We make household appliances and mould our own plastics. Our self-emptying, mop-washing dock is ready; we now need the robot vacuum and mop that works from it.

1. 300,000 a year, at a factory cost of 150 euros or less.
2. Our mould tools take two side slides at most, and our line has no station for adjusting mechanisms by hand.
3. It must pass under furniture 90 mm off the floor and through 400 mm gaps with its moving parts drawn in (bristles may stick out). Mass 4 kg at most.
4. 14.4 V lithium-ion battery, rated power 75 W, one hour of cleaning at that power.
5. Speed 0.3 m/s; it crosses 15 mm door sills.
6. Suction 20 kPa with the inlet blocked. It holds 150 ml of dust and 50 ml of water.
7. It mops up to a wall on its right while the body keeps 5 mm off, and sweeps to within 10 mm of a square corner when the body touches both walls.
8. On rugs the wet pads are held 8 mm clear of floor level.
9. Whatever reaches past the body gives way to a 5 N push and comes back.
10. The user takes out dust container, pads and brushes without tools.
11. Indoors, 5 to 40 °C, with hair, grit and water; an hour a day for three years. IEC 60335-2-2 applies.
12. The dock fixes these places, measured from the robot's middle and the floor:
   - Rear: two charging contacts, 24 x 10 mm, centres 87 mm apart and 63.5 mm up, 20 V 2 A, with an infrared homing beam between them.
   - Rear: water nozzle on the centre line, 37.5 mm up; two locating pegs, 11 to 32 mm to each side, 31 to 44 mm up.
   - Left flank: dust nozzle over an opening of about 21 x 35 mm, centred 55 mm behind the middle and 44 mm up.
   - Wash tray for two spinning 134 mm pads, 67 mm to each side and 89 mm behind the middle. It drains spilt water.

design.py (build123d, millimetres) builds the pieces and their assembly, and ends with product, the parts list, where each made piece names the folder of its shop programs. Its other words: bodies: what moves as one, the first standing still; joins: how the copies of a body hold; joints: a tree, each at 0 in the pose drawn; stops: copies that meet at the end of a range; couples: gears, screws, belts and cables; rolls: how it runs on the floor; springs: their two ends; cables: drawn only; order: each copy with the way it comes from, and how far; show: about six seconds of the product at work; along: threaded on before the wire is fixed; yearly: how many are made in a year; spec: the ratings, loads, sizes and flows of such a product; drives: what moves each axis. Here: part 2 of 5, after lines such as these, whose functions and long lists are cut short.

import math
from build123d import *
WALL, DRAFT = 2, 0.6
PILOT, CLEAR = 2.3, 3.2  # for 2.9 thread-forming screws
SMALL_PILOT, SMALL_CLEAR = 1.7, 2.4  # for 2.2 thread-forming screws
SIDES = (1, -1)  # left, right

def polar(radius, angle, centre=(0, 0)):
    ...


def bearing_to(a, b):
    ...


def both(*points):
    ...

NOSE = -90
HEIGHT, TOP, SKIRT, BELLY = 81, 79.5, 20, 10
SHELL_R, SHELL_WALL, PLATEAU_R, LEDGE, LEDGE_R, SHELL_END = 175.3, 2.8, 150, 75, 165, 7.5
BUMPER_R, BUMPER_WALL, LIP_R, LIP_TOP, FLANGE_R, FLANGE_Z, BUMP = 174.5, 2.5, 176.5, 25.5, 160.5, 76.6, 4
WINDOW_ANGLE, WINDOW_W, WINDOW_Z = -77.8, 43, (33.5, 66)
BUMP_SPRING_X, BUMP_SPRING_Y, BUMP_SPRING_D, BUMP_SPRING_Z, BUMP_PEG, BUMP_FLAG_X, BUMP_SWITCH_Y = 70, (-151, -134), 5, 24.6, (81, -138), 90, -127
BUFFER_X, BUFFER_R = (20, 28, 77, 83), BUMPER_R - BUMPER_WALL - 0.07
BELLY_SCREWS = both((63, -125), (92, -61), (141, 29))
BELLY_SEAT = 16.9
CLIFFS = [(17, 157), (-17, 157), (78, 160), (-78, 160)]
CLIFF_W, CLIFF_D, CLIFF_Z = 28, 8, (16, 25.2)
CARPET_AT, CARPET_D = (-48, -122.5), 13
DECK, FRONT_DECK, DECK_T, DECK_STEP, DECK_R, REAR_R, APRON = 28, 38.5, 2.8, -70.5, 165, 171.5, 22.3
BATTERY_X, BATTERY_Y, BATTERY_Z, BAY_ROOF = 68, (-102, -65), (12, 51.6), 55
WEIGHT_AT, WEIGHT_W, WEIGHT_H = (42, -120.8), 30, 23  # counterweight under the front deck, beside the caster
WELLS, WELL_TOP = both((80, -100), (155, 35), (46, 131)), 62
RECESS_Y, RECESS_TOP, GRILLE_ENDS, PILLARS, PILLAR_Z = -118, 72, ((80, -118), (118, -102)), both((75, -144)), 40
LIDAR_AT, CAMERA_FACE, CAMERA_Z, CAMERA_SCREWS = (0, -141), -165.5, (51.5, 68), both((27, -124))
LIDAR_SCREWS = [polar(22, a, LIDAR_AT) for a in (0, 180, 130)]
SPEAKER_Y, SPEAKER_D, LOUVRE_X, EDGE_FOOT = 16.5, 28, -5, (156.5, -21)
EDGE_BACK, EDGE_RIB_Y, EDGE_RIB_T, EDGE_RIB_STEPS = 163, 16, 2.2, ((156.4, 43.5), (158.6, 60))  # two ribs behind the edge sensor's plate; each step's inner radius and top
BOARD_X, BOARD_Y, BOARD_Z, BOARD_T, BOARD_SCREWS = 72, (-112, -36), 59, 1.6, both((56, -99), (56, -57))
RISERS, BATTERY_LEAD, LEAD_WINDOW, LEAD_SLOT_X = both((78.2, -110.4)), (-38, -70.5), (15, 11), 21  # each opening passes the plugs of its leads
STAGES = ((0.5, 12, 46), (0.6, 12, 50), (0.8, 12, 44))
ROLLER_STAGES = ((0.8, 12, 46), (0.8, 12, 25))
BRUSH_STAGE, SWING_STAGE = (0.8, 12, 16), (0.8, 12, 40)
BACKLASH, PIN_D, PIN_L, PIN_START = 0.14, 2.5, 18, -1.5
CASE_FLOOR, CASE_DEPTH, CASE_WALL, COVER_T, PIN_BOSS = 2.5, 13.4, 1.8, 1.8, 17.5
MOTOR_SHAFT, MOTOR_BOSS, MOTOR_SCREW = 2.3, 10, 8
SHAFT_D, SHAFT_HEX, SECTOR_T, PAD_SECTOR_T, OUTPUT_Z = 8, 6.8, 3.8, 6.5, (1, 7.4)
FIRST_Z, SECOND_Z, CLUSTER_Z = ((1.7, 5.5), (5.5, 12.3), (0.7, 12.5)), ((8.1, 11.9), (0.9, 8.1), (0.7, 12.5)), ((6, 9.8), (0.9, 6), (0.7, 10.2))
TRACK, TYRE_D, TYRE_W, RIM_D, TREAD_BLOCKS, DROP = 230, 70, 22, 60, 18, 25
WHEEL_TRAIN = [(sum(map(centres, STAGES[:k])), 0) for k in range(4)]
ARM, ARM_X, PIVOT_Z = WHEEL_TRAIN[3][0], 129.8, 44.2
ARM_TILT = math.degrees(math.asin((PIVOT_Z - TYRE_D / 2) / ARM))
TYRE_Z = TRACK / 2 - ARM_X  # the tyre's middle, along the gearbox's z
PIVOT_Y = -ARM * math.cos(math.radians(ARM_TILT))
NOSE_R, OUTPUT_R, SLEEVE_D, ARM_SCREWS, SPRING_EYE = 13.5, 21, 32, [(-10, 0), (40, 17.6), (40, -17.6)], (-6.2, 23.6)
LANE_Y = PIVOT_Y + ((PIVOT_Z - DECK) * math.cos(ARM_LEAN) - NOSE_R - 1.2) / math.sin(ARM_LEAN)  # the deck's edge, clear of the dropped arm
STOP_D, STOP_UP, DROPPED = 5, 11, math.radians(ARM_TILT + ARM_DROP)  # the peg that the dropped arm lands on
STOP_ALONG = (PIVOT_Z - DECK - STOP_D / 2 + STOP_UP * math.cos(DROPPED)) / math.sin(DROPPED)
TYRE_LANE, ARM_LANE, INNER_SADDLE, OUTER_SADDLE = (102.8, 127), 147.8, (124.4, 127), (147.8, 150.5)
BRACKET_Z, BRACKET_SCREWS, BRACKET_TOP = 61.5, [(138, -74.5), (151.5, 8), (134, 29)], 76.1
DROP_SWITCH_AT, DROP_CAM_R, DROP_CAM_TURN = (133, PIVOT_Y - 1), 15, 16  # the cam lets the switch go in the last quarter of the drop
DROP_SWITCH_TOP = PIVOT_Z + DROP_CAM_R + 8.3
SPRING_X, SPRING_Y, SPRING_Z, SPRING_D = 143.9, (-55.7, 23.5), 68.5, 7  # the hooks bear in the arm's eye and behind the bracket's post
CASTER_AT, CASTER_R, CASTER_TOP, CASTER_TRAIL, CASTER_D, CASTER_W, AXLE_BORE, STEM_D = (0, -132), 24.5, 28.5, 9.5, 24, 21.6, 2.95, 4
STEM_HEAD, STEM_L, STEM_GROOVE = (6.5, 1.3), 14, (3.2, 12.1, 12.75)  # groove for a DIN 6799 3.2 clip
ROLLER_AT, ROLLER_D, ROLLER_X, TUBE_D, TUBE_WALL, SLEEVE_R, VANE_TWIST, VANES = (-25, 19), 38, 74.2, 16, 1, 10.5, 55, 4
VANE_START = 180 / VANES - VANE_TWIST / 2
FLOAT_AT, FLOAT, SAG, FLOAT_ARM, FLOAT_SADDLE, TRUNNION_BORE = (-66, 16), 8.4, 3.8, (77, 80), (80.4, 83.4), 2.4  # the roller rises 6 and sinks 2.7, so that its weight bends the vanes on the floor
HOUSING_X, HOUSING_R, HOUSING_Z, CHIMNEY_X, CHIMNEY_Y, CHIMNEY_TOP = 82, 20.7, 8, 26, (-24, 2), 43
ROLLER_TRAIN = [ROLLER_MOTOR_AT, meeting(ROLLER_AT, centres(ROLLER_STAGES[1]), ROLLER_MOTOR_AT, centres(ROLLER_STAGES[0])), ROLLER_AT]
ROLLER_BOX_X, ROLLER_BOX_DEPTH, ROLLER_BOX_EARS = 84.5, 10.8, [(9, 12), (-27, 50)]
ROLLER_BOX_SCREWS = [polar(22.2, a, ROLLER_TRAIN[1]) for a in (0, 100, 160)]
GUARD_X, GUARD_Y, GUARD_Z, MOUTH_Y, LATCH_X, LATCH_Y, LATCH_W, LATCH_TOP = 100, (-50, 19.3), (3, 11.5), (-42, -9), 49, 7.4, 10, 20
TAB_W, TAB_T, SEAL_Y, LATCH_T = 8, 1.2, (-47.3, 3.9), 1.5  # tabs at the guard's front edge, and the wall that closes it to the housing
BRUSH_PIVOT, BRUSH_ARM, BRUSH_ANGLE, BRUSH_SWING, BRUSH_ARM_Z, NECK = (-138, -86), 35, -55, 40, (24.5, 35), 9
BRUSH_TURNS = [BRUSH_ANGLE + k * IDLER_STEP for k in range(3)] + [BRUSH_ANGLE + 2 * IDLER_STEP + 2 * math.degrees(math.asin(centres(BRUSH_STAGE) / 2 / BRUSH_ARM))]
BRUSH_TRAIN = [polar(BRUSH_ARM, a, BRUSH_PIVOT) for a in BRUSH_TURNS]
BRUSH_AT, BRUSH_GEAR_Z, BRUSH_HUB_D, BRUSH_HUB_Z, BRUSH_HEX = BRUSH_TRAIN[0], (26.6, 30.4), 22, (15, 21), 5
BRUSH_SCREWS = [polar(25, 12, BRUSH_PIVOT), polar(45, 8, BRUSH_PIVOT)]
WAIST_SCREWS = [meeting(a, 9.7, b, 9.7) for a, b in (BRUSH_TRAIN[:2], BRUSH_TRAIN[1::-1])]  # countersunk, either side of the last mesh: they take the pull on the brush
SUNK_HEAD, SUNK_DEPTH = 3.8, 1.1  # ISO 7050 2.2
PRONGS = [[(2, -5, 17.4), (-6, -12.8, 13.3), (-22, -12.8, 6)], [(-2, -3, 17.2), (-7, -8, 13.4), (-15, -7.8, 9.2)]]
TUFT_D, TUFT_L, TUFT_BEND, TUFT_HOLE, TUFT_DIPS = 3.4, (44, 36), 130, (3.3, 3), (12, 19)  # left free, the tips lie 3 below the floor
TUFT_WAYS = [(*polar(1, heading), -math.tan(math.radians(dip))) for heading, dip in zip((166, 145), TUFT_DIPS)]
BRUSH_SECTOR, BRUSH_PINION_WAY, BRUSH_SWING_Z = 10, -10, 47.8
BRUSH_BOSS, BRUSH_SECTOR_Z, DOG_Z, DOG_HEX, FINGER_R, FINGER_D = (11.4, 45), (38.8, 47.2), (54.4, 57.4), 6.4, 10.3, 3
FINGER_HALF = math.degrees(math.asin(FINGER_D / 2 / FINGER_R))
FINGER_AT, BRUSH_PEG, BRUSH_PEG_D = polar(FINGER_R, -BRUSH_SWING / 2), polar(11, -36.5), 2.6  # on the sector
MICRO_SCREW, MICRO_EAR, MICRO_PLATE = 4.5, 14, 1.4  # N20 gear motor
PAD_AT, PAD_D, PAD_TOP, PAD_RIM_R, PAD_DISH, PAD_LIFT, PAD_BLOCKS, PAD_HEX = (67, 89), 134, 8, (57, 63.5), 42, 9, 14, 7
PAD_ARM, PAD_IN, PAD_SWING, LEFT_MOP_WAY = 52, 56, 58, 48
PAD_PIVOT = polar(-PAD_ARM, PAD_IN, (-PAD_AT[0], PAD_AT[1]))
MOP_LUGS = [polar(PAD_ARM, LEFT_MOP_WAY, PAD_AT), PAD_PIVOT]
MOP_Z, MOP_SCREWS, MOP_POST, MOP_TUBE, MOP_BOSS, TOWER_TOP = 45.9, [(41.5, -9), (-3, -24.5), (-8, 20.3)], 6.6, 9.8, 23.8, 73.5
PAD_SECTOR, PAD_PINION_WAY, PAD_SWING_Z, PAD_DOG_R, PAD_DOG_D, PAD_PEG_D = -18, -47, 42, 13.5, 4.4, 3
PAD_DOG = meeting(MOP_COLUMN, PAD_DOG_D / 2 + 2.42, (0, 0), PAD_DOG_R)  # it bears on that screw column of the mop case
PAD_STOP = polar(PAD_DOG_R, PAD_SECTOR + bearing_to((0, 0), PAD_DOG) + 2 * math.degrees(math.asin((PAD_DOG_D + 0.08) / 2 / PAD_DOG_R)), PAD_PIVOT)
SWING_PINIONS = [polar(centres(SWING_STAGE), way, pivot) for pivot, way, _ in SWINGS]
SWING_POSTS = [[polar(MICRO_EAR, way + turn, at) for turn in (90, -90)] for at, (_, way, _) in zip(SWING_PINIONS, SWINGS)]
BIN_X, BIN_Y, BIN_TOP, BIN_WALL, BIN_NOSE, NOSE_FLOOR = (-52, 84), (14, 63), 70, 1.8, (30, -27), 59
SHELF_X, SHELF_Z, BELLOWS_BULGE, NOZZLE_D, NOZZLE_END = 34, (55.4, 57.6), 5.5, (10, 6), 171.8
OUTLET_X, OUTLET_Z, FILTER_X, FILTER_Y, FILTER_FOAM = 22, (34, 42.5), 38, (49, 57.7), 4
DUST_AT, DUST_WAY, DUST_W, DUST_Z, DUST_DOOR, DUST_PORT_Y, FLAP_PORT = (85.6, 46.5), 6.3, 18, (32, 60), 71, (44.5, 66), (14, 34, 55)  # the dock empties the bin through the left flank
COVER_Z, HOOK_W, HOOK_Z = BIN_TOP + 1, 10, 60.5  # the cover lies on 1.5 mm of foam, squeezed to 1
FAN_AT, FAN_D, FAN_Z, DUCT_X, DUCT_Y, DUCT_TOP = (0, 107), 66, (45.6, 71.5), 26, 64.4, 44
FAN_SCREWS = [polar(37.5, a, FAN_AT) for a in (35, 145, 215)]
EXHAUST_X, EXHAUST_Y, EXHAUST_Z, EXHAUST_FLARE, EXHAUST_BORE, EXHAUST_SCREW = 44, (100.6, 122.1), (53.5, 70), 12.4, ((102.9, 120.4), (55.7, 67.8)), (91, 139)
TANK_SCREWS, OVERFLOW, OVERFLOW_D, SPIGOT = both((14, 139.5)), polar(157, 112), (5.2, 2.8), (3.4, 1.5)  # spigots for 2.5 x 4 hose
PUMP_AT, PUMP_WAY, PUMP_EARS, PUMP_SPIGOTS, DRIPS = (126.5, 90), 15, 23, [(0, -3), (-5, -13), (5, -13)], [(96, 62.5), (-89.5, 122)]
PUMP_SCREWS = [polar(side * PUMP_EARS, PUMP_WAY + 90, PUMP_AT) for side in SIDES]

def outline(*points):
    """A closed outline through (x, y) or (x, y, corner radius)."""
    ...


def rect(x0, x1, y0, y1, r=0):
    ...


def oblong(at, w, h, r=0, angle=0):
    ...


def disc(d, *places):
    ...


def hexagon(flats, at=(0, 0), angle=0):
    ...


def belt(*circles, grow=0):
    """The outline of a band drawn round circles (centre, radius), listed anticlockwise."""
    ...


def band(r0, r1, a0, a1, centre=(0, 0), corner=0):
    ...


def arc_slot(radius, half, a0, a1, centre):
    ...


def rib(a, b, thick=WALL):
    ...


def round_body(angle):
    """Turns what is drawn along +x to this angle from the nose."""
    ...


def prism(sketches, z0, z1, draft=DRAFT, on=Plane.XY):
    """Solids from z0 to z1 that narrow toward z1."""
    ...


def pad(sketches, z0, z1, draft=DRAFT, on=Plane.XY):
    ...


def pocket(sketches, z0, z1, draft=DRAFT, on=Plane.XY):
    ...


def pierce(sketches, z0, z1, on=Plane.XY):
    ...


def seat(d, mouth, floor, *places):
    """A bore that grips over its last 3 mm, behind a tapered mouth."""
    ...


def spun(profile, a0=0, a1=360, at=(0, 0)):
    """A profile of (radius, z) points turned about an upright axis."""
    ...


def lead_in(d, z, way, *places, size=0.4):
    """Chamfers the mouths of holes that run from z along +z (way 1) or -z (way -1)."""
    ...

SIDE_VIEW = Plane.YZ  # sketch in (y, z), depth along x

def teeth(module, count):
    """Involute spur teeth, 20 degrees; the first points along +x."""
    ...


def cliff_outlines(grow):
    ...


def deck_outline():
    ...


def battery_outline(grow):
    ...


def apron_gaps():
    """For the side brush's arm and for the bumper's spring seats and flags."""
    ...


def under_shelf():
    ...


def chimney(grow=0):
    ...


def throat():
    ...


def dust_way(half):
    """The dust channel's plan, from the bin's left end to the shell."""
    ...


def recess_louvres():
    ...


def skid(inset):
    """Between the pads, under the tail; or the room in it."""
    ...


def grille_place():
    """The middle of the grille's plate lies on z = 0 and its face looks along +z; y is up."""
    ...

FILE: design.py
def make_chassis():
    under, front_under = DECK - DECK_T, FRONT_DECK - DECK_T
    edge_foot = (round_body(WINDOW_ANGLE) * Pos(*EDGE_FOOT)).position
    with BuildPart() as chassis:
        # main deck, raised front deck and battery bay
        pad(deck_outline(), under, DECK, 0)
        pad(disc(2 * DECK_R + 0.6) & rect(-180, 180, -180, SHELL_END - 3), APRON, DECK)
        pad(disc(2 * DECK_R + 0.6) & rect(-180, 180, -180, DECK_STEP), APRON, FRONT_DECK)
        pad([rect(side * x - 0.8, side * x + 0.8, -180, -100) & disc(2 * BUFFER_R, (0, BUMP)) - disc(2 * DECK_R - 2) for x in BUFFER_X for side in SIDES], APRON, FRONT_DECK - 0.2)  # take the bumper's knocks
        pocket(disc(2 * DECK_R - 3.6), APRON, under)
        pocket(disc(2 * DECK_R - 3.8) & rect(-180, 180, -180, DECK_STEP - WALL), under, front_under)
        pad(battery_outline(3.1), under, BAY_ROOF)
        pad(battery_outline(3.1), under, BELLY + WALL + 0.5)
        pad(battery_outline(3.4) & rect(-90, 90, -120, DECK_STEP - 1), front_under + 0.5, under - 1)
        pocket(battery_outline(1), BELLY, BAY_ROOF - WALL)
        # walls that stand on the decks
        pad([rib((-80, RECESS_Y), (GRILLE_ENDS[0][0] - 3, RECESS_Y), 2.2), rib((-80, RECESS_Y), (-100, -128.5), 2.2), rib(polar(3, 42, GRILLE_ENDS[1]), (145, -76), 2.2)], FRONT_DECK, RECESS_TOP)
        pocket(oblong((LEAD_SLOT_X, RECESS_Y), 6, 4), RECESS_TOP, 44)
        add(recess_louvres(), mode=Mode.SUBTRACT)
        way = bearing_to(*GRILLE_ENDS)
        pad([oblong(polar(side * 1.2, way, end), 6, 6, 1, way) for side, end in zip((-1, 1), GRILLE_ENDS)], FRONT_DECK, RECESS_TOP)
        pocket(oblong(tuple(grille_place().position)[:2], math.dist(*GRILLE_ENDS) + 2, 2.6, 0, way), RECESS_TOP, FRONT_DECK)
        pad([band(159.8, 162, *sorted(NOSE + side * a for a in (87.5, 100))) for side in SIDES], DECK, 71)
        bay = lambda grow: rect(BIN_X[0] - grow, BIN_X[1] + grow, BIN_Y[0] - grow + 0.4, BIN_Y[1] + grow, 6 + grow)
        pad(bay(2.4) - bay(0.3) - rect(-DUCT_X - 1.5, DUCT_X + 1.5, 50, 80) - rect(-SHELF_X + 1, SHELF_X - 1, 0, 30) - oblong(DUST_AT, 16, DUST_W + 9), DECK, 68)
        pocket(at_hooks(-1, 3, HOOK_W + 4)[:2], 68, HOOK_Z - 3.5)
        pad([rect(x - 0.8, x + 0.8, BIN_Y[0] - 1, BIN_Y[0] + 0.58) for x in (-42, 42, 72)] + [rect(BIN_X[0] - 1, BIN_X[0] + 0.58, y - 0.8, y + 0.8) for y in (26, 51)], DECK, DUCT_TOP)  # hold the bin against its gaskets
        pad(dust_way(DUST_W / 2 + WALL) - dust_way(DUST_W / 2), DECK, DUST_Z[1])
        pad(dust_way(DUST_W / 2 + 1) & rect(0, DUST_AT[0] + WALL, 0, 100), DECK, DUST_Z[0])
        pad(rect(-SHELF_X, SHELF_X, BIN_NOSE[1] - 2, BIN_Y[0] - 0.1), DECK, SHELF_Z[1])  # the shelf between bellows and bin
        pocket(rect(-SHELF_X + 2.2, SHELF_X - 2.2, -40, BIN_Y[0] - 2.2), DECK, SHELF_Z[0])
        add(under_shelf(), mode=Mode.SUBTRACT)
        pierce(chimney(-1), *SHELF_Z)
        pad(duct_outline(DUCT_X) - duct_outline(DUCT_X - 2.2), DECK, DUCT_TOP)
        pad(rect(-DUCT_X + 1, DUCT_X - 1, DUCT_Y + 0.1, DUCT_Y + 1.9), DECK, OUTLET_Z[0] - 0.5)
        for inner, top in EDGE_RIB_STEPS:  # take a push on the edge sensor's glass
            pad([round_body(WINDOW_ANGLE) * rect(inner, EDGE_BACK - 0.05, side * EDGE_RIB_Y - EDGE_RIB_T / 2, side * EDGE_RIB_Y + EDGE_RIB_T / 2) for side in SIDES], DECK, top)
        # saddles of the wheel arms
        for side in SIDES:
            for (x0, x1), y0, y1, top, d in ((INNER_SADDLE, DECK_STEP - 1, -46, FRONT_DECK - 0.5, SLEEVE_D), (OUTER_SADDLE, PIVOT_Y - 7.5, PIVOT_Y + 7.5, PIVOT_Z - 0.3, SHAFT_D)):
                pad(rect(side * x0, side * x1, y0, y1), DECK, top)
                pierce(disc(d + 0.3, (PIVOT_Y, PIVOT_Z)), side * (x0 - 0.1), side * (x1 + 0.1), SIDE_VIEW)
        # posts on the decks
        posts = [(both(BRACKET_SCREWS[0]), FRONT_DECK, BRACKET_Z, 6.4), (both(*BRACKET_SCREWS[1:]), DECK, BRACKET_Z, 6.4), (FAN_SCREWS, DECK, FAN_Z[0], 6), ([EXHAUST_SCREW], DECK, EXHAUST_Z[0], 6.4), (MOP_LUGS[:1], DECK, MOP_Z + CASE_FLOOR - 0.2, MOP_POST), (MOP_LUGS[1:], DECK, MOP_Z + CASE_FLOOR + 0.3, MOP_POST)]
        small = [(BOARD_SCREWS[:2], BAY_ROOF, BOARD_Z, 4.8), (BOARD_SCREWS[2:], DECK, BOARD_Z, 5.4), (CAMERA_SCREWS, FRONT_DECK, 58, 5.2), (SWING_POSTS[0], FRONT_DECK, BRUSH_SWING_Z - MICRO_PLATE, 4.8), (SWING_POSTS[1], DECK, PAD_SWING_Z - MICRO_PLATE, 4.8)]
        add([s for at, z0, z1, d in posts + small for s in prism(disc(d, *at), z0, z1)])
        pad(disc(12.4, *MOP_LUGS) - disc(9.4, *MOP_LUGS), DECK, MOP_Z - CASE_DEPTH - COVER_T, 0)
        pad(disc(10.8, *WELLS[:2]), FRONT_DECK, WELL_TOP)
        pad(disc(11, *WELLS[2:]), DECK, WELL_TOP)
        pad(disc(SPIGOT[0], *DRIPS), DECK, DECK + 7)
        pad(disc(7.4, SWING_PINIONS[1]) - disc(4, SWING_PINIONS[1]), DECK, PAD_SWING_Z - 8.9)  # keeps the pinion on its shaft
        pad(disc(PAD_DOG_D + 0.2, PAD_STOP), DECK, MOP_RIM + PAD_SECTOR_T - 1)  # ends the pad's swing out
        pad([disc(BRUSH_BOSS[0], BRUSH_PIVOT)], FRONT_DECK, BRUSH_BOSS[1])
        pad(band(5, FINGER_R + 1.3, BRUSH_PINION_WAY - FINGER_HALF + 0.1, BRUSH_PINION_WAY + FINGER_HALF - 0.1, BRUSH_PIVOT), FRONT_DECK, BRUSH_BOSS[1] - 1)  # ends the brush's swing both ways
        pad(disc(4.6, *PILLARS), FRONT_DECK, PILLAR_Z + 3)
        pad(disc(6, *PUMP_SCREWS, *TANK_SCREWS), DECK, DECK + 6)
        # what hangs under the decks
        add(skid(0))
        add(skid(WALL), mode=Mode.SUBTRACT)
        pad(disc(6.2, *BELLY_SCREWS[:2]), front_under, BELLY_SEAT + 1.6)
        pad(disc(6.2, *BELLY_SCREWS[2:]), under, BELLY_SEAT + 1.6)
        pad([disc(9, CASTER_AT), disc(4.8, *LIDAR_SCREWS)], front_under, CASTER_TOP + 2.2)
        pad(disc(12, BRUSH_PIVOT), FRONT_DECK, BRUSH_ARM_Z[1] + 0.25, 0)
        pad(disc(4.8, (edge_foot.X, edge_foot.Y)), under, APRON - 1.5)
        pad(disc(CARPET_D + 3.6, CARPET_AT) - disc(CARPET_D - 0.2, CARPET_AT), front_under, 16)
        (x, y), half = WEIGHT_AT, WEIGHT_W / 2 + 1
        pad([oblong((x, y - half), half, 1.6), *[oblong((x + side * half, y + half / 2), 1.6, half) for side in SIDES]], front_under, front_under - 5)  # locate the counterweight
        pad([band(162, 164, NOSE + a - 5.4, NOSE + a + 5.4) for a, _ in CLIFFS[:2]], front_under, APRON)
        pad([a - b for a, b in zip(cliff_outlines(1.6)[:2], cliff_outlines(-0.15))], front_under, 20.3)
        pad(cliff_outlines(1.4)[2:], under, APRON, 0)
        pad([round_body(a) * oblong((r, y), CLIFF_D + 1, 1.2) for a, r in CLIFFS[:2] for y in (-8, 8)], front_under, CLIFF_Z[1])
        pad(rect(-TYRE_LANE[0] + 0.5, TYRE_LANE[0] - 0.5, GUARD_Y[1] + 0.9, GUARD_Y[1] + 2.6), under, BELLY + 1)
        for side in SIDES:
            x, y = side * BUMP_SPRING_X, BUMP_SPRING_Y[1]
            pad(rect(x - 4.8, x + 4.8, -145, y + 1.8) - rect(x - 3, x + 3, -146, y), front_under, APRON)
            pad(rect(x - 0.7, x + 0.7, -145, y + 0.5), front_under, BUMP_SPRING_Z + BUMP_SPRING_D / 2 + 0.3)
            pad(oblong((side * BUMP_FLAG_X, BUMP_SWITCH_Y), 14, 9, 1) - oblong((side * BUMP_FLAG_X, BUMP_SWITCH_Y), 10.9, 5.9), front_under, 31.5)
            pad(rect(side * FLOAT_SADDLE[0], side * FLOAT_SADDLE[1], FLOAT_AT[0] - 5.4, FLOAT_AT[0] + 5.4), under, BELLY + WALL + 0.6)
            pocket(outline((FLOAT_AT[0] - 3.25, 10), (FLOAT_AT[0] + 3.25, 10), (FLOAT_AT[0] + 3.15, FLOAT_AT[1] + 3.15, 3), (FLOAT_AT[0] - 3.15, FLOAT_AT[1] + 3.15, 3)), side * FLOAT_SADDLE[0], side * FLOAT_SADDLE[1], 0, SIDE_VIEW)
            pad(rect(side * FLOAT_ARM[0], side * (FLOAT_ARM[1] - 0.5), -57, -55), under, FLOAT_AT[1] + 3.04 + (-55 - FLOAT_AT[0]) * math.tan(math.radians(FLOAT)))
        pierce(cliff_outlines(-0.04)[2:], CLIFF_Z[0], under)
        add(apron_gaps(), mode=Mode.SUBTRACT)
        pocket([rect(CARPET_AT[0] - 10, CARPET_AT[0] - 5, CARPET_AT[1] + 2, CARPET_AT[1] + 5), *[round_body(a) * oblong((r - 5, 0), 4, 4) for a, r in CLIFFS[:2]]], 15, 33)  # ways for the leads
        # openings
        lanes = [outline((side * TYRE_LANE[0], -45.8), (side * TYRE_LANE[1], -45.8), (side * TYRE_LANE[1], LANE_Y), (side * ARM_LANE, LANE_Y), (side * ARM_LANE, 23.5), (side * TYRE_LANE[1], 23.5), (side * TYRE_LANE[1], 37), (side * TYRE_LANE[0], 37)) for side in SIDES]
        opening = outline((-HOUSING_X - 11, -52.5), (HOUSING_X + 4, -52.5), (HOUSING_X + 4, -45.8), (TYRE_LANE[0] + 1, -45.8), (TYRE_LANE[0] + 1, 12), (-HOUSING_X - 11, 12))
        pierce([*lanes, opening], under, DECK)
        swing_slot = arc_slot(PAD_ARM, MOP_BOSS / 2 + 0.25, PAD_IN + 0.27, PAD_IN + PAD_SWING - 0.27, PAD_PIVOT)  # its ends stop the mop's boss
        pierce([disc(MOP_BOSS + 0.2, PAD_AT), swing_slot, disc(OVERFLOW_D[0] + 0.8, OVERFLOW), *[round_body(a) * oblong((r - 0.7, 0), 5.6, 10, 1) for a, r in CLIFFS[2:]]], under, DECK)
        pierce([arc_slot(BRUSH_ARM, 8.3, BRUSH_TURNS[3] - BRUSH_SWING, BRUSH_TURNS[3], BRUSH_PIVOT), *[oblong(at, 12, 7.4, 1.5) for at in RISERS]], front_under, FRONT_DECK)
        pocket(disc(SHAFT_D + 0.26, BRUSH_PIVOT), BRUSH_ARM_Z[1] + 0.25, BRUSH_BOSS[1], 0.5)
        pocket(disc(STEM_D + 0.26, CASTER_AT), CASTER_TOP + 2.2, FRONT_DECK, 0.5)
        pierce(oblong(BATTERY_LEAD, *LEAD_WINDOW, 1.5), BAY_ROOF - WALL, BAY_ROOF)
        pocket(disc(7.2, *WELLS[:2]), front_under, WELL_TOP - WALL)
        pocket(disc(7.3, *WELLS[2:]), under, WELL_TOP - WALL)
        pierce(disc(CLEAR, *WELLS), WELL_TOP - WALL, WELL_TOP)
        pierce(disc(1.97, *PILLARS), PILLAR_Z, PILLAR_Z + 3)
        pierce(disc(4, SWING_PINIONS[0]), front_under, FRONT_DECK)
        # pilot holes: diameter, places, mouth, floor
        holes = [(SPIGOT[1], DRIPS, DECK + 7, under), (SMALL_PILOT, [(edge_foot.X, edge_foot.Y)], DECK, APRON), (SMALL_PILOT, LIDAR_SCREWS, FRONT_DECK, FRONT_DECK - 6.3), (PILOT, PUMP_SCREWS + TANK_SCREWS, DECK + 6, under)]
        holes += [(PILOT, BELLY_SCREWS[:2], BELLY_SEAT + 1.6, front_under), (PILOT, BELLY_SCREWS[2:], BELLY_SEAT + 1.6, under + 1.8)]
        holes += [(PILOT, at, z1, z1 - 10) for at, _, z1, _ in posts] + [(SMALL_PILOT, at, z1, z1 - 5.5) for at, _, z1, _ in small]
        holes += [(d - 2.6, at, z0 - DECK_T, z1 - 11.5) for at, z0, z1, d in posts] + [(d - 2.4, at, z0 - DECK_T, z1 - 7.5) for at, z0, z1, d in small[1:3]]  # the posts are cored from below
        add([s for d, at, mouth, floor in holes for s in prism(disc(d, *at), mouth, floor, 0.5)], mode=Mode.SUBTRACT)
        lead_in(SHAFT_D + 0.26, BRUSH_ARM_Z[1] + 0.25, 1, BRUSH_PIVOT)
        lead_in(STEM_D + 0.26, CASTER_TOP + 2.2, 1, CASTER_AT)
    return chassis.part


def weight_outline():
    return oblong((0, 0), WEIGHT_W, WEIGHT_W, 3)


def make_counterweight():
    """It keeps the nose on its caster when the tank is full and the wet pads are lifted."""
    with BuildPart() as weight:
        pad(weight_outline(), 0, WEIGHT_H, 0)
    return weight.part


def make_speaker_grille():
    half = math.dist(*GRILLE_ENDS) / 2 + 0.5
    with BuildPart() as grille:
        pad(rect(-half, half, 0, RECESS_TOP - FRONT_DECK, 1), -0.85, 0.85, 0)
        pad(disc(SPEAKER_D + 3, (0, SPEAKER_Y)) - disc(SPEAKER_D + 0.1, (0, SPEAKER_Y)), -0.85, -3.8, 0)
        pierce([rect(LOUVRE_X + side * 1.2, LOUVRE_X + side * 12, y, y + 1.8, 0.8) for side in SIDES for y in range(5, 18, 4)], -0.85, 1)
    return grille.part


# ---------------------------------------------------------------- gears; z = 0 is the inside of the motor's wall
def gear_wheel(stage, z0, z1, hub):
    """A toothed rim on a middle web."""
    module, _, count = stage
    pad(teeth(module, count), z0, z1, 0)
    ring, sink = disc(module * (count - 2.5) - 3) - disc(hub), (z1 - z0 - 1.8) / 2
    pocket(ring, z0, z0 + sink, 2)
    pocket(ring, z1, z1 - sink, 2)


def motor_pinion(stage, z0, z1):
    with BuildPart() as pinion:
        pad(teeth(*stage[:2]) - disc(MOTOR_SHAFT - 0.05), z0, z1, 0)
        lead_in(MOTOR_SHAFT - 0.05, z0, 1, size=0.3)
    return pinion.part


def make_motor_pinion():
    return motor_pinion(STAGES[0], 0.6, 6.4)


def make_roller_pinion():
    return motor_pinion(ROLLER_STAGES[0], 4.8, 10.3)


def cluster_gear(wheel, pinion, wheel_z, pinion_z, ends):
    with BuildPart() as gear:
        gear_wheel(wheel, *wheel_z, pinion[0] * (pinion[1] + 2) + 0.4)
        pad(teeth(*pinion[:2]), *pinion_z, 0)
        pad(disc(5), *ends, 0)
        pierce(disc(PIN_D + 0.15), *ends)
    return gear.part


def make_first_gear():
    return cluster_gear(STAGES[0], STAGES[1], *FIRST_Z)


def make_second_gear():
    return cluster_gear(STAGES[1], STAGES[2], *SECOND_Z)


def make_roller_cluster():
    return cluster_gear(*ROLLER_STAGES, *CLUSTER_Z)


def output_shaft(length):
    """The seat of a 688 bearing (8 x 16 x 5), and a hexagon beyond it."""
    pad(disc(10.4), 0, 1, 0)
    pad(disc(SHAFT_D + 0.03), -4.9, 0, 0)
    pad(hexagon(SHAFT_HEX), -4.9, -length)


def make_wheel_gear():
    with BuildPart() as gear:
        gear_wheel(STAGES[2], *OUTPUT_Z, 10.4)
        output_shaft(15)
        pad(disc(9), OUTPUT_Z[1], CASE_DEPTH - 0.2)  # its shoulder bears on the cover when the wheel is pushed outward
        pad(disc(7), OUTPUT_Z[1], PIN_BOSS - 0.5)
        pocket(disc(4), PIN_BOSS, -1)
        pocket(disc(PILOT + 0.1), -15, -1, 0.5)  # the wheel's screw runs on through the bearing, as the axle's steel core
    return gear.part


def make_roller_gear():
    with BuildPart() as gear:
        gear_wheel(ROLLER_STAGES[1], 0.8, 5.4, 10.4)
        output_shaft(13.5)
        pocket(disc(3.8), 5.4, -11.5)
    return gear.part


def sector_teeth(count):
    module, _, full = SWING_STAGE
    half = 180 * count / full
    return teeth(module, full) & outline((0, 0), polar(30, -half), polar(30, half))


def make_pad_sector():
    """It turns on the mop base's tube. Its dog draws the mop in; outward it drives only through the spring on its sleeve."""
    top = CASE_DEPTH + CASE_FLOOR - WALL - 0.15
    with BuildPart() as gear:
        pad(sector_teeth(9) + disc(13.6) + belt(((0, 0), 2), (PAD_DOG, PAD_DOG_D / 2)), 0, PAD_SECTOR_T, 0)
        pocket(band(7.6, 13, -26, 26, corner=0.8), PAD_SECTOR_T, 1.8, 2)
        pad(disc(13.6), PAD_SECTOR_T, top)
        pad(disc(PAD_PEG_D, PAD_DOG), PAD_SECTOR_T, PAD_SECTOR_T + 2.2, 0)
        pocket(disc(MOP_TUBE + 0.2), 0, top)
        lead_in(MOP_TUBE + 0.2, 0, 1)
    return gear.part


def brush_window():
    """The chassis' stop stands in it from below, and the dog's finger from above."""
    half = BRUSH_SWING / 2 + FINGER_HALF
    return band(BRUSH_BOSS[0] / 2 + 1, FINGER_R + 1.9, -half - 0.35, half + 0.35)

def make_brush_sector():
    """It turns on the arm's shaft above the chassis' boss, and drives the arm outward only through the spring on its sleeve."""
    (z0, z1), hub = BRUSH_SECTOR_Z, BRUSH_BOSS[1] + 0.1
    with BuildPart() as gear:
        pad(sector_teeth(7), z0, z0 + SECTOR_T, 0)
        pad(band(4, 13.8, -44, 44), z0, z1)
        pocket(disc(BRUSH_BOSS[0] + 1.1), z0, hub)
        pierce(band(5, 7, -BRUSH_SWING / 2 - FINGER_HALF, BRUSH_SWING / 2 + FINGER_HALF), z0, hub)
        pad(disc(BRUSH_BOSS[0] + 1.2), hub, z1, 0)
        pad(disc(10.4), z1, DOG_Z[0] - 0.1)
        pad(disc(BRUSH_PEG_D, BRUSH_PEG), z1, z1 + 1.8, 0)
        pocket(brush_window(), z0, z1, 0.5)
        pocket(disc(SHAFT_D + 0.12), hub, DOG_Z[0], 0.5)
    return gear.part


def make_brush_dog():
    """Keyed on the arm's shaft; the spring holds its finger on one end of the sector's window."""
    z0, z1 = DOG_Z
    with BuildPart() as dog:
        pad(belt(((0, 0), 5.8), (FINGER_AT, FINGER_D / 2 + 0.5)), z0, z1, 0)
        pad(disc(FINGER_D + 0.1, FINGER_AT), z0, BRUSH_BOSS[1] - 0.4, 0.5)
        pierce(hexagon(DOG_HEX + 0.04), z0, z1)
    return dog.part


def make_micro_pinion():
    """On the 3 mm D shaft of an N20 gear motor, whose front is z = 0."""
    with BuildPart() as pinion:
        pad(teeth(*SWING_STAGE[:2]) - (disc(2.96) - rect(-2, 2, 0.99, 2)), 3, 8.5, 0)
    return pinion.part


def make_swing_bracket():
    with BuildPart() as bracket:
        pad(belt(((-MICRO_EAR, 0), 3.2), ((0, 0), 5.4), ((MICRO_EAR, 0), 3.2), ((0, 0), 5.4)) + rect(-9, 9, -6.7, 6.7), -MICRO_PLATE, 0, 0)
        pad([rect(-9, 9, side * 5.3, side * 6.7) for side in SIDES], 0, 3)
        pierce([disc(4.2), disc(1.8, *both((MICRO_SCREW, 0))), disc(SMALL_CLEAR, *both((MICRO_EAR, 0)))], -MICRO_PLATE, 0)
    return bracket.part


def motor_screws(train):
    return [polar(MOTOR_SCREW, bearing_to(*train[:2]) + turn, train[0]) for turn in (90, -90)]


def gear_case(shape, train, screws, depth, on=Plane.XY):
    """A gearbox's tub: motor seat, seats of the gear pins and screw columns."""
    pad(shape(0), -CASE_FLOOR, depth, on=on)
    pocket(shape(-CASE_WALL), depth, 0, on=on)
    pad(disc(5, *screws), -CASE_FLOOR, depth, on=on)
    pad(disc(5, *train[1:-1]), 0, 0.5, 0, on)
    pierce(disc(PIN_D - 0.03, *train[1:-1]), PIN_START, 1, on)
    pocket(disc(SMALL_PILOT, *screws), depth, depth - 6, on=on)
    pocket(disc(2.4, *screws), -CASE_FLOOR, depth - 7.5, on=on)
    pierce([disc(MOTOR_BOSS + 0.1, train[0]), disc(2.8, *motor_screws(train))], -CASE_FLOOR, 0, on)


def gear_cover(shape, train, screws, depth, pin_end, on=Plane.XY):
    pad(shape + disc(5, *screws), depth, depth + COVER_T, 0, on)
    pad(disc(5.4, *train[1:-1]), depth - (0.7 if depth == CASE_DEPTH else 0.4), pin_end + 1, 0, on)
    pocket(disc(PIN_D + 0.12, *train[1:-1]), depth - 1, pin_end + 0.05, 0.5, on)
    pierce(disc(SMALL_CLEAR, *screws), depth, depth + COVER_T, on)


def bearing_seat(at):
    """For a 688 bearing (8 x 16 x 5)."""
    pad(disc(20, at), -CASE_FLOOR, -6.5)
    seat(15.91, 0, -5, at)
    pierce(disc(13, at), -7, -5)


# ---------------------------------------------------------------- wheels
def arm_outline(grow=0):
    return belt((WHEEL_TRAIN[0], NOSE_R), (WHEEL_TRAIN[3], OUTPUT_R), grow=grow)


def make_wheel_case():
    with BuildPart() as case:
        pad(disc(SLEEVE_D), -CASE_FLOOR + 1.5, -CASE_FLOOR - 6)  # the inner trunnion, round the motor
        pocket(disc(28.1), -CASE_FLOOR - 6, -CASE_FLOOR)
        gear_case(arm_outline, WHEEL_TRAIN, ARM_SCREWS, CASE_DEPTH)
        end = 90 + ARM_TILT + DROP_CAM_TURN
        for side in SIDES:  # the drop switch's cam, for either hand
            ramp = outline(*[polar(r, side * a) for r, a in ((NOSE_R - 1.5, end + 20), (DROP_CAM_R + 0.6, end - 3), (DROP_CAM_R + 1, end + 20))])
            pad(band(NOSE_R - 1, DROP_CAM_R + 0.05, *sorted((side * 88, side * (end + 13)))) - ramp, -CASE_FLOOR + 1.5, 6.5)
        bearing_seat(WHEEL_TRAIN[3])
    return case.part


def wheel_cover(side):
    eye, outside = (SPRING_EYE[0], side * SPRING_EYE[1]), CASE_DEPTH + COVER_T
    with BuildPart() as cover:
        gear_cover(arm_outline() + belt(((0, 0), 8), (eye, 3.4)), WHEEL_TRAIN, ARM_SCREWS, CASE_DEPTH, PIN_START + PIN_L)
        pad([disc(12), disc(10.5, WHEEL_TRAIN[3])], outside, ARM_LANE - ARM_X - 0.3, 0)
        pad(disc(SHAFT_D), outside, OUTER_SADDLE[1] - ARM_X)  # the outer trunnion
        pocket(disc(4.4), OUTER_SADDLE[1] - ARM_X, outside)
        pad(disc(STOP_D, (STOP_ALONG, side * STOP_UP)) - disc(1.8, (STOP_ALONG, side * STOP_UP)), outside, OUTER_SADDLE[1] + 1 - ARM_X)
        pocket([disc(7.1, WHEEL_TRAIN[3]), disc(2.4, eye)], CASE_DEPTH, PIN_BOSS + 1)
    return cover.part


def make_left_wheel_cover():
    return wheel_cover(1)


def make_right_wheel_cover():
    return wheel_cover(-1)


def wheel_bracket(side):
    """Closes both saddles, and carries the spring's post and the drop switch; a load on the shell goes through its crest and stop straight to the arm."""
    flip = lambda *points: outline(*[(side * p[0], *p[1:]) for p in points])
    top, screws = BRACKET_Z + WALL, [(side * x, y) for x, y in BRACKET_SCREWS]
    switch, roof = (side * DROP_SWITCH_AT[0], DROP_SWITCH_AT[1]), DROP_SWITCH_TOP
    with BuildPart() as bracket:
        pad(flip((INNER_SADDLE[0], -71, 1), (138, -80, 5), (152, -63, 3), (152, -4), (156, 8, 5), (139, 33.5, 4), (127.6, 33.5, 4), (127.6, -34), (INNER_SADDLE[0], -37, 1)), BRACKET_Z, top, 0)
        for (x0, x1), y0, y1, bottom, d in ((INNER_SADDLE, -69.5, -38.5, PIVOT_Z + 6, SLEEVE_D), (OUTER_SADDLE, PIVOT_Y - 7.5, PIVOT_Y + 7.5, PIVOT_Z + 0.3, SHAFT_D)):
            pad(rect(side * (x0 + 0.05), side * (x1 + 0.1), y0, y1), BRACKET_Z, bottom)
            pierce(disc(d + 0.2, (PIVOT_Y, PIVOT_Z)), side * (x0 - 1), side * (x1 + 1), SIDE_VIEW)
        pad(rect(side * 127.8, side * 149, -1.1, 1.1), BRACKET_Z, TYRE_D / 2 + OUTPUT_R + 0.02)
        pad(oblong(switch, 9.6, 16, 1), top, roof + 1.4)
        pad(oblong((side * SPRING_X, SPRING_Y[1] - 1.5), 3.4, 3), top, SPRING_Z + 3.5)
        pad(rect(side * 137.5, side * 139.5, -55, 25), top, top + 7)
        pad(rect(side * 137.5, side * 139.5, -24, 25) + rect(side * 128, side * 138, -1, 1), top, BRACKET_TOP)
        pad([rect(side * 148.6, side * 150.55, -48, 3.8), rib((side * 149.5, -62), (side * 142, -71.5))], BRACKET_Z, BRACKET_Z - 7)  # carry the outer saddle to the screws
        pierce([disc(CLEAR, *screws), rect(side * 139.8, side * (ARM_LANE - 0.1), -62.4, -8, 1)], BRACKET_Z - 2, top)
        pocket(oblong(switch, 5.84, 12.84), BRACKET_Z, roof, 0.5)
        pocket(oblong(switch, 6.6, 13.6), BRACKET_Z, BRACKET_Z + 1, 22)
        pierce(oblong(switch, 3, 11.6), roof, roof + 2)
    return bracket.part


def make_left_wheel_bracket():
    return wheel_bracket(1)


def make_right_wheel_bracket():
    return wheel_bracket(-1)


def make_wheel_hub():
    back, front = TYRE_Z - TYRE_W / 2 + 1, TYRE_Z + TYRE_W / 2 - 1
    with BuildPart() as hub:
        pad(disc(RIM_D + 0.2), back, front)
        pocket(disc(RIM_D - 4), front, back + WALL)
        pad([Rot(0, 0, 30 * k) * rect(5, RIM_D / 2 - 1.5, -0.7, 0.7) for k in range(0, 12, 2)], back + WALL, -11)
        pad(disc(11.6), back + WALL, -7)
        pad(disc(10.4), -7, -5, 0)
        pocket(hexagon(SHAFT_HEX + 0.06), -5, -15.2)
        pocket(disc(6.6), back, -17.2)
        pierce(disc(CLEAR), -18, -15)
    return hub.part


def make_tyre():
    step = 360 / TREAD_BLOCKS
    with BuildPart() as tyre:
        for side in SIDES:
            turns = [step * (k + (side < 0) / 2) for k in range(TREAD_BLOCKS)]
            edge = TYRE_Z + side * TYRE_W / 2
            pad(disc(TYRE_D - 5), TYRE_Z, edge)
            pad([band(RIM_D / 2 + 1, TYRE_D / 2, a - 0.3 * step, a + 0.3 * step) for a in turns], TYRE_Z, edge)
            pierce([Rot(0, 0, a) * oblong((TYRE_D / 2 - 2.6, 0), 1.3, 3.8) for a in turns], edge, edge - side * 2.5)
        pierce(disc(RIM_D - 1.6), TYRE_Z - TYRE_W, TYRE_Z + TYRE_W)  # 3% under the hub that it is stretched over
    return tyre.part


def make_caster_bowl():
    half = CASTER_W / 2 + 0.4
    bowl = lambda inset: spun([(0, 5 + inset), (CASTER_R - 0.5 - inset, 5 + inset, 15 - inset), (CASTER_R - inset, CASTER_TOP + inset), (0, CASTER_TOP + inset)], 270, 630)
    with BuildPart() as caster:
        add(bowl(0))
        add(bowl(1.8) - prism(rect(-half - 2.2, half + 2.2, -6.8, 40, 3), 0, CASTER_TOP)[0], mode=Mode.SUBTRACT)
        pocket(rect(-half - 0.2, half + 0.2, -4.8, 40, 1.5), 0, CASTER_TOP - WALL)
        pad(disc(7.5), CASTER_TOP, CASTER_TOP + 2, 0)
        pierce(disc(STEM_D - 0.06), CASTER_TOP - WALL, CASTER_TOP + 2)
        pierce(disc(AXLE_BORE, (CASTER_TRAIL, CASTER_D / 2)), -CASTER_R, CASTER_R, SIDE_VIEW)
    return caster.part


def make_caster_roller():
    r, w = CASTER_D / 2, CASTER_W / 2
    with BuildPart() as roller:
        add(spun([(1.58, 0), (1.7, -w), (3.3, -w), (3.5, -1), (r - 2.8, -1), (r - 3.3 + 0.7, -w + 0.4), (r - 1.1, -w + 0.4, 0.5), (r + 0.07, 0, 15), (r - 1.1, w - 0.4, 0.5), (r - 2.6, w - 0.4), (r - 2.8, 1), (3.5, 1), (3.3, w), (1.7, w)]))
    return roller.part


def make_caster_stem():
    (head, high), r, (groove, g0, g1) = STEM_HEAD, STEM_D / 2, STEM_GROOVE
    with BuildPart() as stem:
        add(spun([(0, -high), (head / 2, -high, 0.4), (head / 2, 0, 0.2), (r, 0), (r, g0), (groove / 2, g0), (groove / 2, g1), (r, g1), (r, STEM_L - 0.3), (r - 0.3, STEM_L), (0, STEM_L)]))
    return stem.part


# ---------------------------------------------------------------- roller
def arch(half, top, x0, x1, z0):
    y = ROLLER_AT[0]
    return prism(outline((y - half, z0), (y + half, z0), (y + half - 0.4, top, half - 0.6), (y - half + 0.4, top, half - 0.6)), -100, 100, 0, SIDE_VIEW)[0] & prism(rect(x0, x1, -60, 10), z0, top + 1)[0]


def make_roller_housing():
    y, z = ROLLER_AT
    roof, flange = z + HOUSING_R, HOUSING_Z + WALL
    with BuildPart() as housing:
        add(arch(HOUSING_R + WALL, roof + WALL, -HOUSING_X - WALL, HOUSING_X, HOUSING_Z))
        pad(rect(-HOUSING_X - 1, HOUSING_X, y + HOUSING_R, GUARD_Y[1] - 2.05), HOUSING_Z, flange, 0)
        pad(chimney(), HOUSING_Z, CHIMNEY_TOP)
        pad([rect(HOUSING_X - 8, HOUSING_X, ey - 2.2, ey + 2.2) for ey, _ in ROLLER_BOX_EARS[:1]], flange, ROLLER_BOX_EARS[0][1] + 2.5)
        pad([rect(HOUSING_X - 8, HOUSING_X - 0.02, ey - 2.2, ey + 2.2) for ey, _ in ROLLER_BOX_EARS[1:]], roof + 0.5, ROLLER_BOX_EARS[1][1] + 2.5, 0.5)
        for side in SIDES:
            pad(rect(side * FLOAT_ARM[0], side * FLOAT_ARM[1], FLOAT_AT[0], y - HOUSING_R - 1), FLOAT_AT[1] - 3, FLOAT_AT[1] + 3)
            pad(disc(6.1, FLOAT_AT), side * (FLOAT_ARM[0] - 1), side * (FLOAT_SADDLE[1] + 1.5), 0, SIDE_VIEW)
            pierce(disc(TRUNNION_BORE, FLOAT_AT), side * (FLOAT_ARM[0] + 0.5), side * (FLOAT_SADDLE[1] + 2), SIDE_VIEW)
            pad(oblong((side * LATCH_X, GUARD_Y[0] + 2.2), TAB_W, 2), HOUSING_Z, HOUSING_Z + TAB_T)
            pierce(rect(side * LATCH_X - 5.2, side * LATCH_X + 5.2, SEAL_Y[1] - LATCH_T - 0.2, LATCH_Y + 0.2), HOUSING_Z, flange)
        add(arch(HOUSING_R, roof, -HOUSING_X, HOUSING_X - WALL, HOUSING_Z - 1), mode=Mode.SUBTRACT)
        pocket(throat(), HOUSING_Z, CHIMNEY_TOP)
        pad([rect(x - 0.7, x + 0.7, CHIMNEY_Y[0] + 1.5, CHIMNEY_Y[0] + 8) for x in range(-15, 16, 5)], roof - 0.5, roof + 2.3, 0)  # comb
        add(end_slots(), mode=Mode.SUBTRACT)
        pierce(disc(SMALL_PILOT, *ROLLER_BOX_EARS), HOUSING_X - 6.5, HOUSING_X, SIDE_VIEW)
    return housing.part


def end_slots():
    """For the idle cap at the right end and the bearing boss at the left."""
    y, z = ROLLER_AT
    slot = lambda r: outline((y - r - 0.3, 5), (y + r + 0.3, 5), (y + r, z + r, r - 0.1), (y - r, z + r, r - 0.1))
    return prism(slot(6.6), -HOUSING_X - 3, -HOUSING_X + 1, 0, SIDE_VIEW) + prism(slot(10.2), HOUSING_X - 4, HOUSING_X + 1, 0, SIDE_VIEW)


def roller_box_outline(grow=0):
    motor, cluster, roller = ROLLER_TRAIN
    return belt((roller, 13.3), (cluster, 21.7), (motor, 13), (cluster, 21.7), grow=grow)


def make_roller_case():
    with BuildPart() as case:
        pad([belt((ROLLER_TRAIN[1], 8), (ear, 3.4)) for ear in ROLLER_BOX_EARS], -CASE_FLOOR, -CASE_FLOOR + WALL, 0)
        gear_case(roller_box_outline, ROLLER_TRAIN, ROLLER_BOX_SCREWS, ROLLER_BOX_DEPTH)
        bearing_seat(ROLLER_AT)
        pierce(disc(SMALL_CLEAR, *ROLLER_BOX_EARS), -CASE_FLOOR, 0)
    return case.part


def make_roller_cover():
    with BuildPart() as cover:
        gear_cover(roller_box_outline(), ROLLER_TRAIN, ROLLER_BOX_SCREWS, ROLLER_BOX_DEPTH, PIN_START + 14)
    return cover.part


def make_roller_tube():
    with BuildPart() as tube:
        pad(disc(TUBE_D) - disc(TUBE_D - 2 * TUBE_WALL), -ROLLER_X, ROLLER_X, 0)
    return tube.part


def tube_plug():
    pad(disc(2 * SLEEVE_R), 0, 1.5, 0)
    pad(disc(TUBE_D - 2 * TUBE_WALL - 0.1), 0, -3, 0)
    pad(disc(TUBE_D - 2 * TUBE_WALL - 0.1), -3, -9, 2)


def make_drive_plug():
    with BuildPart() as plug:
        tube_plug()
        pocket(hexagon(SHAFT_HEX + 0.15), 1.5, -7)
    return plug.part


def make_idle_plug():
    with BuildPart() as plug:
        tube_plug()
        pocket(disc(10), -9, -0.5)
        pad(disc(5.4), 1.5, 2.2, 0)
        pad(disc(4.03), 5.2, 6.2, 8)
        pad(disc(4.03), 2.2, 5.2, 0)  # seat of a 684 bearing (4 x 9 x 4)
        pocket(disc(1.6), -0.5, 4.5)
    return plug.part


def make_idle_cap():
    with BuildPart() as cap:
        pad(disc(13), 2.2, 12.8)
        seat(8.96, 2.2, 6.2)
        pocket(disc(7.6), 6.2, 10.8)
    return cap.part


def chevron(section):
    """The section at the roller's middle, twisted out to both ends."""
    half = Solid.extrude_linear_with_rotation(Rot(0, 0, VANE_START) * section.face(), (0, 0, 0), (0, 0, ROLLER_X), VANE_TWIST)
    return [half, half.mirror(Plane.XY)]


def make_roller_vanes():
    vane = chevron(outline((SLEEVE_R - 1, -1.1), (ROLLER_D / 2 - 0.01, -0.5), (ROLLER_D / 2 - 0.01, 0.5), (SLEEVE_R - 1, 1.1)))
    with BuildPart() as vanes:
        pad(disc(2 * SLEEVE_R) - disc(TUBE_D), -ROLLER_X, ROLLER_X, 0)
        with PolarLocations(0, VANES):
            add(vane)
    return vanes.part


def make_bristle_row():
    """Tufts that lean toward the middle, on a backing strip."""
    with BuildPart() as row:
        add(chevron(band(SLEEVE_R - 0.05, SLEEVE_R + 1.2, 35, 55)))
        tufts = [Rot(0, 0, VANE_START + 45 + VANE_TWIST * z / ROLLER_X) * Pos(SLEEVE_R + 0.8, 0, side * z) * Rot(0, 90 + side * 20, 0) * prism(oblong((0, 0), 1.6, 2), 0, 7.7, -2.5)[0] for z in range(5, 73, 3) for side in SIDES]
        add(tufts)
    return row.part


def tab_windows():
    return prism([oblong((side * LATCH_X, GUARD_Y[0]), TAB_W + 0.5, 5) for side in SIDES], GUARD_Z[0], HOUSING_Z + TAB_T + 0.05)


def latch(side):
    """A hairpin spring: a finger presses its free leg forward, and the barb leaves the housing's flange."""
    y0, y1, t, catch = SEAL_Y[1], LATCH_Y, LATCH_T, HOUSING_Z + WALL + 0.05
    shape = outline((y0 - t, GUARD_Z[0]), (y0, GUARD_Z[0]), (y0 + 0.2, LATCH_TOP - t, 0.7), (y1 - t - 0.2, LATCH_TOP - t, 0.7), (y1 - t, GUARD_Z[0]), (y1 - 0.08, GUARD_Z[0]), (y1, catch), (y1 + 0.9, catch), (y1 + 0.9, catch + 0.6), (y1 - 0.05, catch + 3), (y1 - 0.15, LATCH_TOP, 2), (y0 - t + 0.2, LATCH_TOP, 2))
    return prism(shape, -GUARD_X, GUARD_X, 0, SIDE_VIEW)[0] & prism(oblong((side * LATCH_X, y1 - 2), LATCH_W, 10), GUARD_Z[0], LATCH_TOP + 1)[0]


def make_guard():
    (y0, y1), (z0, z1), (y, z) = GUARD_Y, GUARD_Z, ROLLER_AT
    floor = z0 + 1.8
    with BuildPart() as guard:
        add(prism(outline((y0, z1), (y0 + 0.2, 7), (y0 + 5, z0), (y1 - 2.3, z0), (y1 - 0.2, 5), (y1, z1)), -110, 110, 0, SIDE_VIEW)[0] & prism(rect(-GUARD_X, GUARD_X, y0 - 1, y1 + 1, 3), z1, z0, 2)[0])
        add(prism(outline((y0 + 1.1, z1 + 1), (y0 + 1.1, z1), (y0 + 1.85, z1 - 1.4), (y0 + 1.9, 7.9), (y0 + 5.6, floor), (y1 - 3, floor), (y1 - 1.9, 5.8), (y1 - 1.8, z1 + 1)), -110, 110, 0, SIDE_VIEW)[0] & prism(rect(-GUARD_X + 1.6, GUARD_X - 1.6, y0, y1, 2), z1 + 1, z0, 1)[0], mode=Mode.SUBTRACT)
        # the wall that closes the suction chamber against the housing, its tongue under the idle cap, and ribs
        pad(rect(-HOUSING_X - 1.8, HOUSING_X - 0.2, *SEAL_Y) - rect(-HOUSING_X - 0.3, HOUSING_X - 1.7, SEAL_Y[0] + 1.4, SEAL_Y[1] - LATCH_T) & rect(-GUARD_X, GUARD_X, y0 + 4.6, y1), floor - 0.4, HOUSING_Z)
        pad(rect(-HOUSING_X - 1.8, HOUSING_X - 0.2, SEAL_Y[0], SEAL_Y[0] + 1.4) + [rect(x, x + 1.5, SEAL_Y[0], y0 + 4.7) for x in (-HOUSING_X - 1.8, HOUSING_X - 1.7)], floor + 1.1, HOUSING_Z)
        add(prism(rect(-HOUSING_X - 1.7, -HOUSING_X - 0.4, y - 6.4, y + 6.4), HOUSING_Z, z - 3.6)[0] - prism(disc(13.3, ROLLER_AT), -GUARD_X, 0, 0, SIDE_VIEW)[0])
        pad([rect(x - 0.6, x + 0.6, SEAL_Y[1] - 0.5, y1 - 4) for x in (-66, -30, 30, 66)], floor, HOUSING_Z)
        pad(rect(-HOUSING_X - 5.5, -HOUSING_X - 3.2, y - 4, y + 4), floor, z - 6.5)  # carries the idle cap
        pad(rect(-HOUSING_X - 7.1, -HOUSING_X - 5.2, y - 4, y + 4), floor, z - 1)
        for side in SIDES:
            pocket(rect(side * LATCH_X - 12, side * LATCH_X + 12, SEAL_Y[1] + 0.05, LATCH_Y + 8.4, 1), z0, floor, 1)
            add(latch(side))
        add(tab_windows(), mode=Mode.SUBTRACT)
        pierce([rect(-HOUSING_X + 2, HOUSING_X - 2, *MOUTH_Y, 3), *[oblong((x, 11), 10, 5, 0.8) for x in (-73, 0, 73)]], z0, floor)
        pierce([rect(side * 87, side * 96, a, b, 1) for side in SIDES for a, b in ((-42, -31), (-19, -8), (-5, 13))], z0, z0 + 0.6)
    return guard.part


def make_guard_lip():
    with BuildPart() as lip:
        pad(rect(-HOUSING_X + 2, HOUSING_X - 2, MOUTH_Y[1], MOUTH_Y[1] + 6, 1), 0, 1.5, 0)
    return lip.part


def make_bellows():
    """One soft fold. Its cuff is stretched over the floating chimney and bonded there; its collar snaps through the chassis' shelf."""
    ring = lambda grow, z: Pos(0, 0, z) * chimney(grow).face().outer_wire()
    low, high = CHIMNEY_TOP + 1, SHELF_Z[0] - 1
    steps = ((-2, low), (BELLOWS_BULGE - 2, (low + high) / 2), (-2, high))
    with BuildPart() as bellows:
        add(Solid.make_loft([ring(grow + 1.3, z) for grow, z in steps], ruled=True))
        add(Solid.make_loft([ring(grow, z) for grow, z in steps], ruled=True), mode=Mode.SUBTRACT)
        pad(chimney(0.8) - chimney(-0.45), CHIMNEY_TOP - 1.2, CHIMNEY_TOP, 0)
        pad(chimney(0.8) - throat(), CHIMNEY_TOP, low, 0)
        pad(chimney(0.8) - throat(), high, SHELF_Z[0], 0)
        pad(chimney(-0.95) - throat(), *SHELF_Z, 0)
        pad(chimney(-0.3), SHELF_Z[1], SHELF_Z[1] + 1, 35)
        pierce(throat(), SHELF_Z[1], SHELF_Z[1] + 1)
    return bellows.part


# ---------------------------------------------------------------- side brush
def about_pivot(points):
    return [(x - BRUSH_PIVOT[0], y - BRUSH_PIVOT[1]) for x, y in points]


def neck(half):
    return arc_slot(BRUSH_ARM, half, BRUSH_TURNS[0], BRUSH_TURNS[3], (0, 0))


def micro_screws(at, way):
    return [polar(MICRO_SCREW, way + turn, at) for turn in (90, -90)]


def make_brush_arm():
    """Curved about its own pivot, so that it slides out through the bumper's notch."""
    hub, *idlers, motor = about_pivot(BRUSH_TRAIN)
    rim, top, screws, waist = BRUSH_ARM_Z[0] + COVER_T, BRUSH_ARM_Z[1], about_pivot(BRUSH_SCREWS), about_pivot(WAIST_SCREWS)
    with BuildPart() as arm:
        pad(belt(((0, 0), 5.5), (polar(30, 0), 7)), top, top - 3, 0)
        pad([neck(NECK), disc(4.8, *screws)], top, rim)
        pocket(neck(NECK - 1.4), rim, top - MICRO_PLATE)
        pad(disc(4.4, *waist), top, rim)
        pad(disc(5.4, *idlers), top - MICRO_PLATE, BRUSH_GEAR_Z[1] + 0.2, 0)
        pad(disc(SHAFT_D + 0.1), top, DOG_Z[0], 0.5)
        pad(hexagon(DOG_HEX, angle=BRUSH_SECTOR), DOG_Z[0], DOG_Z[1] - 0.1)
        pierce([disc(4.15, hub), disc(PIN_D - 0.05, *idlers), disc(4.2, motor), disc(1.8, *micro_screws(motor, BRUSH_TURNS[3]))], rim, top)
        pocket(disc(PILOT), DOG_Z[1], DOG_Z[1] - 10)
        pocket(disc(3.6), top - 3, DOG_Z[1] - 11.5)
        pocket(disc(SMALL_PILOT, *screws, *waist), rim, top - 1.2)
    return arm.part


def make_brush_arm_cover():
    hub, *idlers, motor = about_pivot(BRUSH_TRAIN)
    bottom, screws, waist = BRUSH_ARM_Z[0], about_pivot(BRUSH_SCREWS), about_pivot(WAIST_SCREWS)
    sink = [(0, bottom), (SUNK_HEAD / 2 + 0.1, bottom), (SUNK_HEAD / 2 + 0.1, bottom + 0.2), (SMALL_CLEAR / 2, bottom + SUNK_DEPTH - 0.1), (0, bottom + SUNK_DEPTH - 0.1)]
    with BuildPart() as cover:
        pad(neck(NECK - 0.1) + disc(4.8, *screws) + disc(5, *waist), bottom, bottom + COVER_T, 0)
        pad([disc(9, hub), disc(2 * NECK - 0.6, hub) - disc(2 * NECK - 3.4, hub) - [rib(hub, at, 4.4) for at in waist]], bottom, BRUSH_HUB_Z[1] + 0.3)
        pocket([disc(6.25, hub), disc(3.2, motor), disc(SMALL_CLEAR, *screws)], BRUSH_HUB_Z[1], bottom + COVER_T, 0.5)
        pierce([disc(PIN_D + 0.1, *idlers), disc(SMALL_CLEAR, *waist)], bottom, bottom + COVER_T)
        add([spun(sink, at=at) for at in waist], mode=Mode.SUBTRACT)
    return cover.part


def make_brush_idler():
    with BuildPart() as gear:
        pad(teeth(BRUSH_STAGE[0], BRUSH_STAGE[2]) - disc(PIN_D + 0.15), *BRUSH_GEAR_Z, 0)
    return gear.part


def make_brush_gear():
    z0, z1 = BRUSH_GEAR_Z
    with BuildPart() as gear:
        pad(teeth(BRUSH_STAGE[0], BRUSH_STAGE[2]), z0, z1, 0)
        pad(disc(5.6), z1, BRUSH_ARM_Z[1] - MICRO_PLATE - 0.2, 0)
        pad(disc(4), z1, BRUSH_ARM_Z[1] - 0.2)
        pad(disc(6), z0, BRUSH_HUB_Z[1])
        pad(hexagon(BRUSH_HEX), BRUSH_HUB_Z[1], BRUSH_HUB_Z[0] + 1.6)
        pocket(disc(2.2), BRUSH_HUB_Z[0] + 1.6, z1 - 1.5)
        pocket(disc(1.8), BRUSH_ARM_Z[1] - 0.2, z1)
    return gear.part


def tuft_place(k):
    x, y, _ = TUFT_WAYS[k]
    return Location(Plane(PRONGS[k][2], x_dir=(y, -x, 0), z_dir=TUFT_WAYS[k]))


def moulded_brush_hub():
    (z0, z1), r = BRUSH_HUB_Z, BRUSH_HUB_D / 2
    with BuildPart() as hub:
        add(spun([(0, z0), (r - 0.2, z0, 4.5), (r, z1), (0, z1)], 45, 405))
        for k, points in enumerate(PRONGS):
            path = Edge.make_spline([Vector(p) for p in points], [Vector(points[1]) - Vector(points[0]), Vector(TUFT_WAYS[k])])
            add(Solid.sweep(Face(Wire.make_circle(2.9, Plane(path @ 0, z_dir=path % 0))), Wire([path])))
        pocket(disc(2 * r - 4) - disc(9), z1, z0 + 2.5, 2)
        pocket(hexagon(BRUSH_HEX - 0.3), z1, z0 + 1.5)
    return hub.part


def make_brush_hub():
    with BuildPart() as hub:
        add(moulded_brush_hub())
        add([tuft_place(k) * spun([(0, -TUFT_HOLE[1] - 0.3 * TUFT_HOLE[0]), (TUFT_HOLE[0] / 2, -TUFT_HOLE[1]), (TUFT_HOLE[0] / 2, 1), (0, 1)]) for k in range(2)], mode=Mode.SUBTRACT)
    return hub.part


def tuft(k):
    length, dip = TUFT_L[k], math.radians(TUFT_DIPS[k])
    bent = (length * math.sin(dip) - PRONGS[k][2][2] + 1.5) / math.cos(dip)
    with BuildPart() as bristles:
        pad(disc(TUFT_D), -TUFT_HOLE[1], 2, 0)
        for x, y in [(0, 0), *[polar(1.1, a) for a in range(0, 360, 60)]]:
            path = Edge.make_three_point_arc(*[Vector(x * (1 + f) + (f * length) ** 2 / 2 / TUFT_BEND, y - bent * f * f, f * length) for f in (0, 0.5, 1)])
            add(Solid.sweep(Face(Wire.make_circle(0.5, Plane(path @ 0, z_dir=path % 0))), Wire([path])))
    return bristles.part


# ---------------------------------------------------------------- mops; x runs from the spindle toward the lug
MOP_DOWN = Plane((0, 0, MOP_Z), x_dir=(1, 0, 0), z_dir=(0, 0, -1))  # the gearbox lies motor up
MOP_RIM = MOP_Z - CASE_DEPTH


def turned_over(points):
    return [(x, -y) for x, y in points]
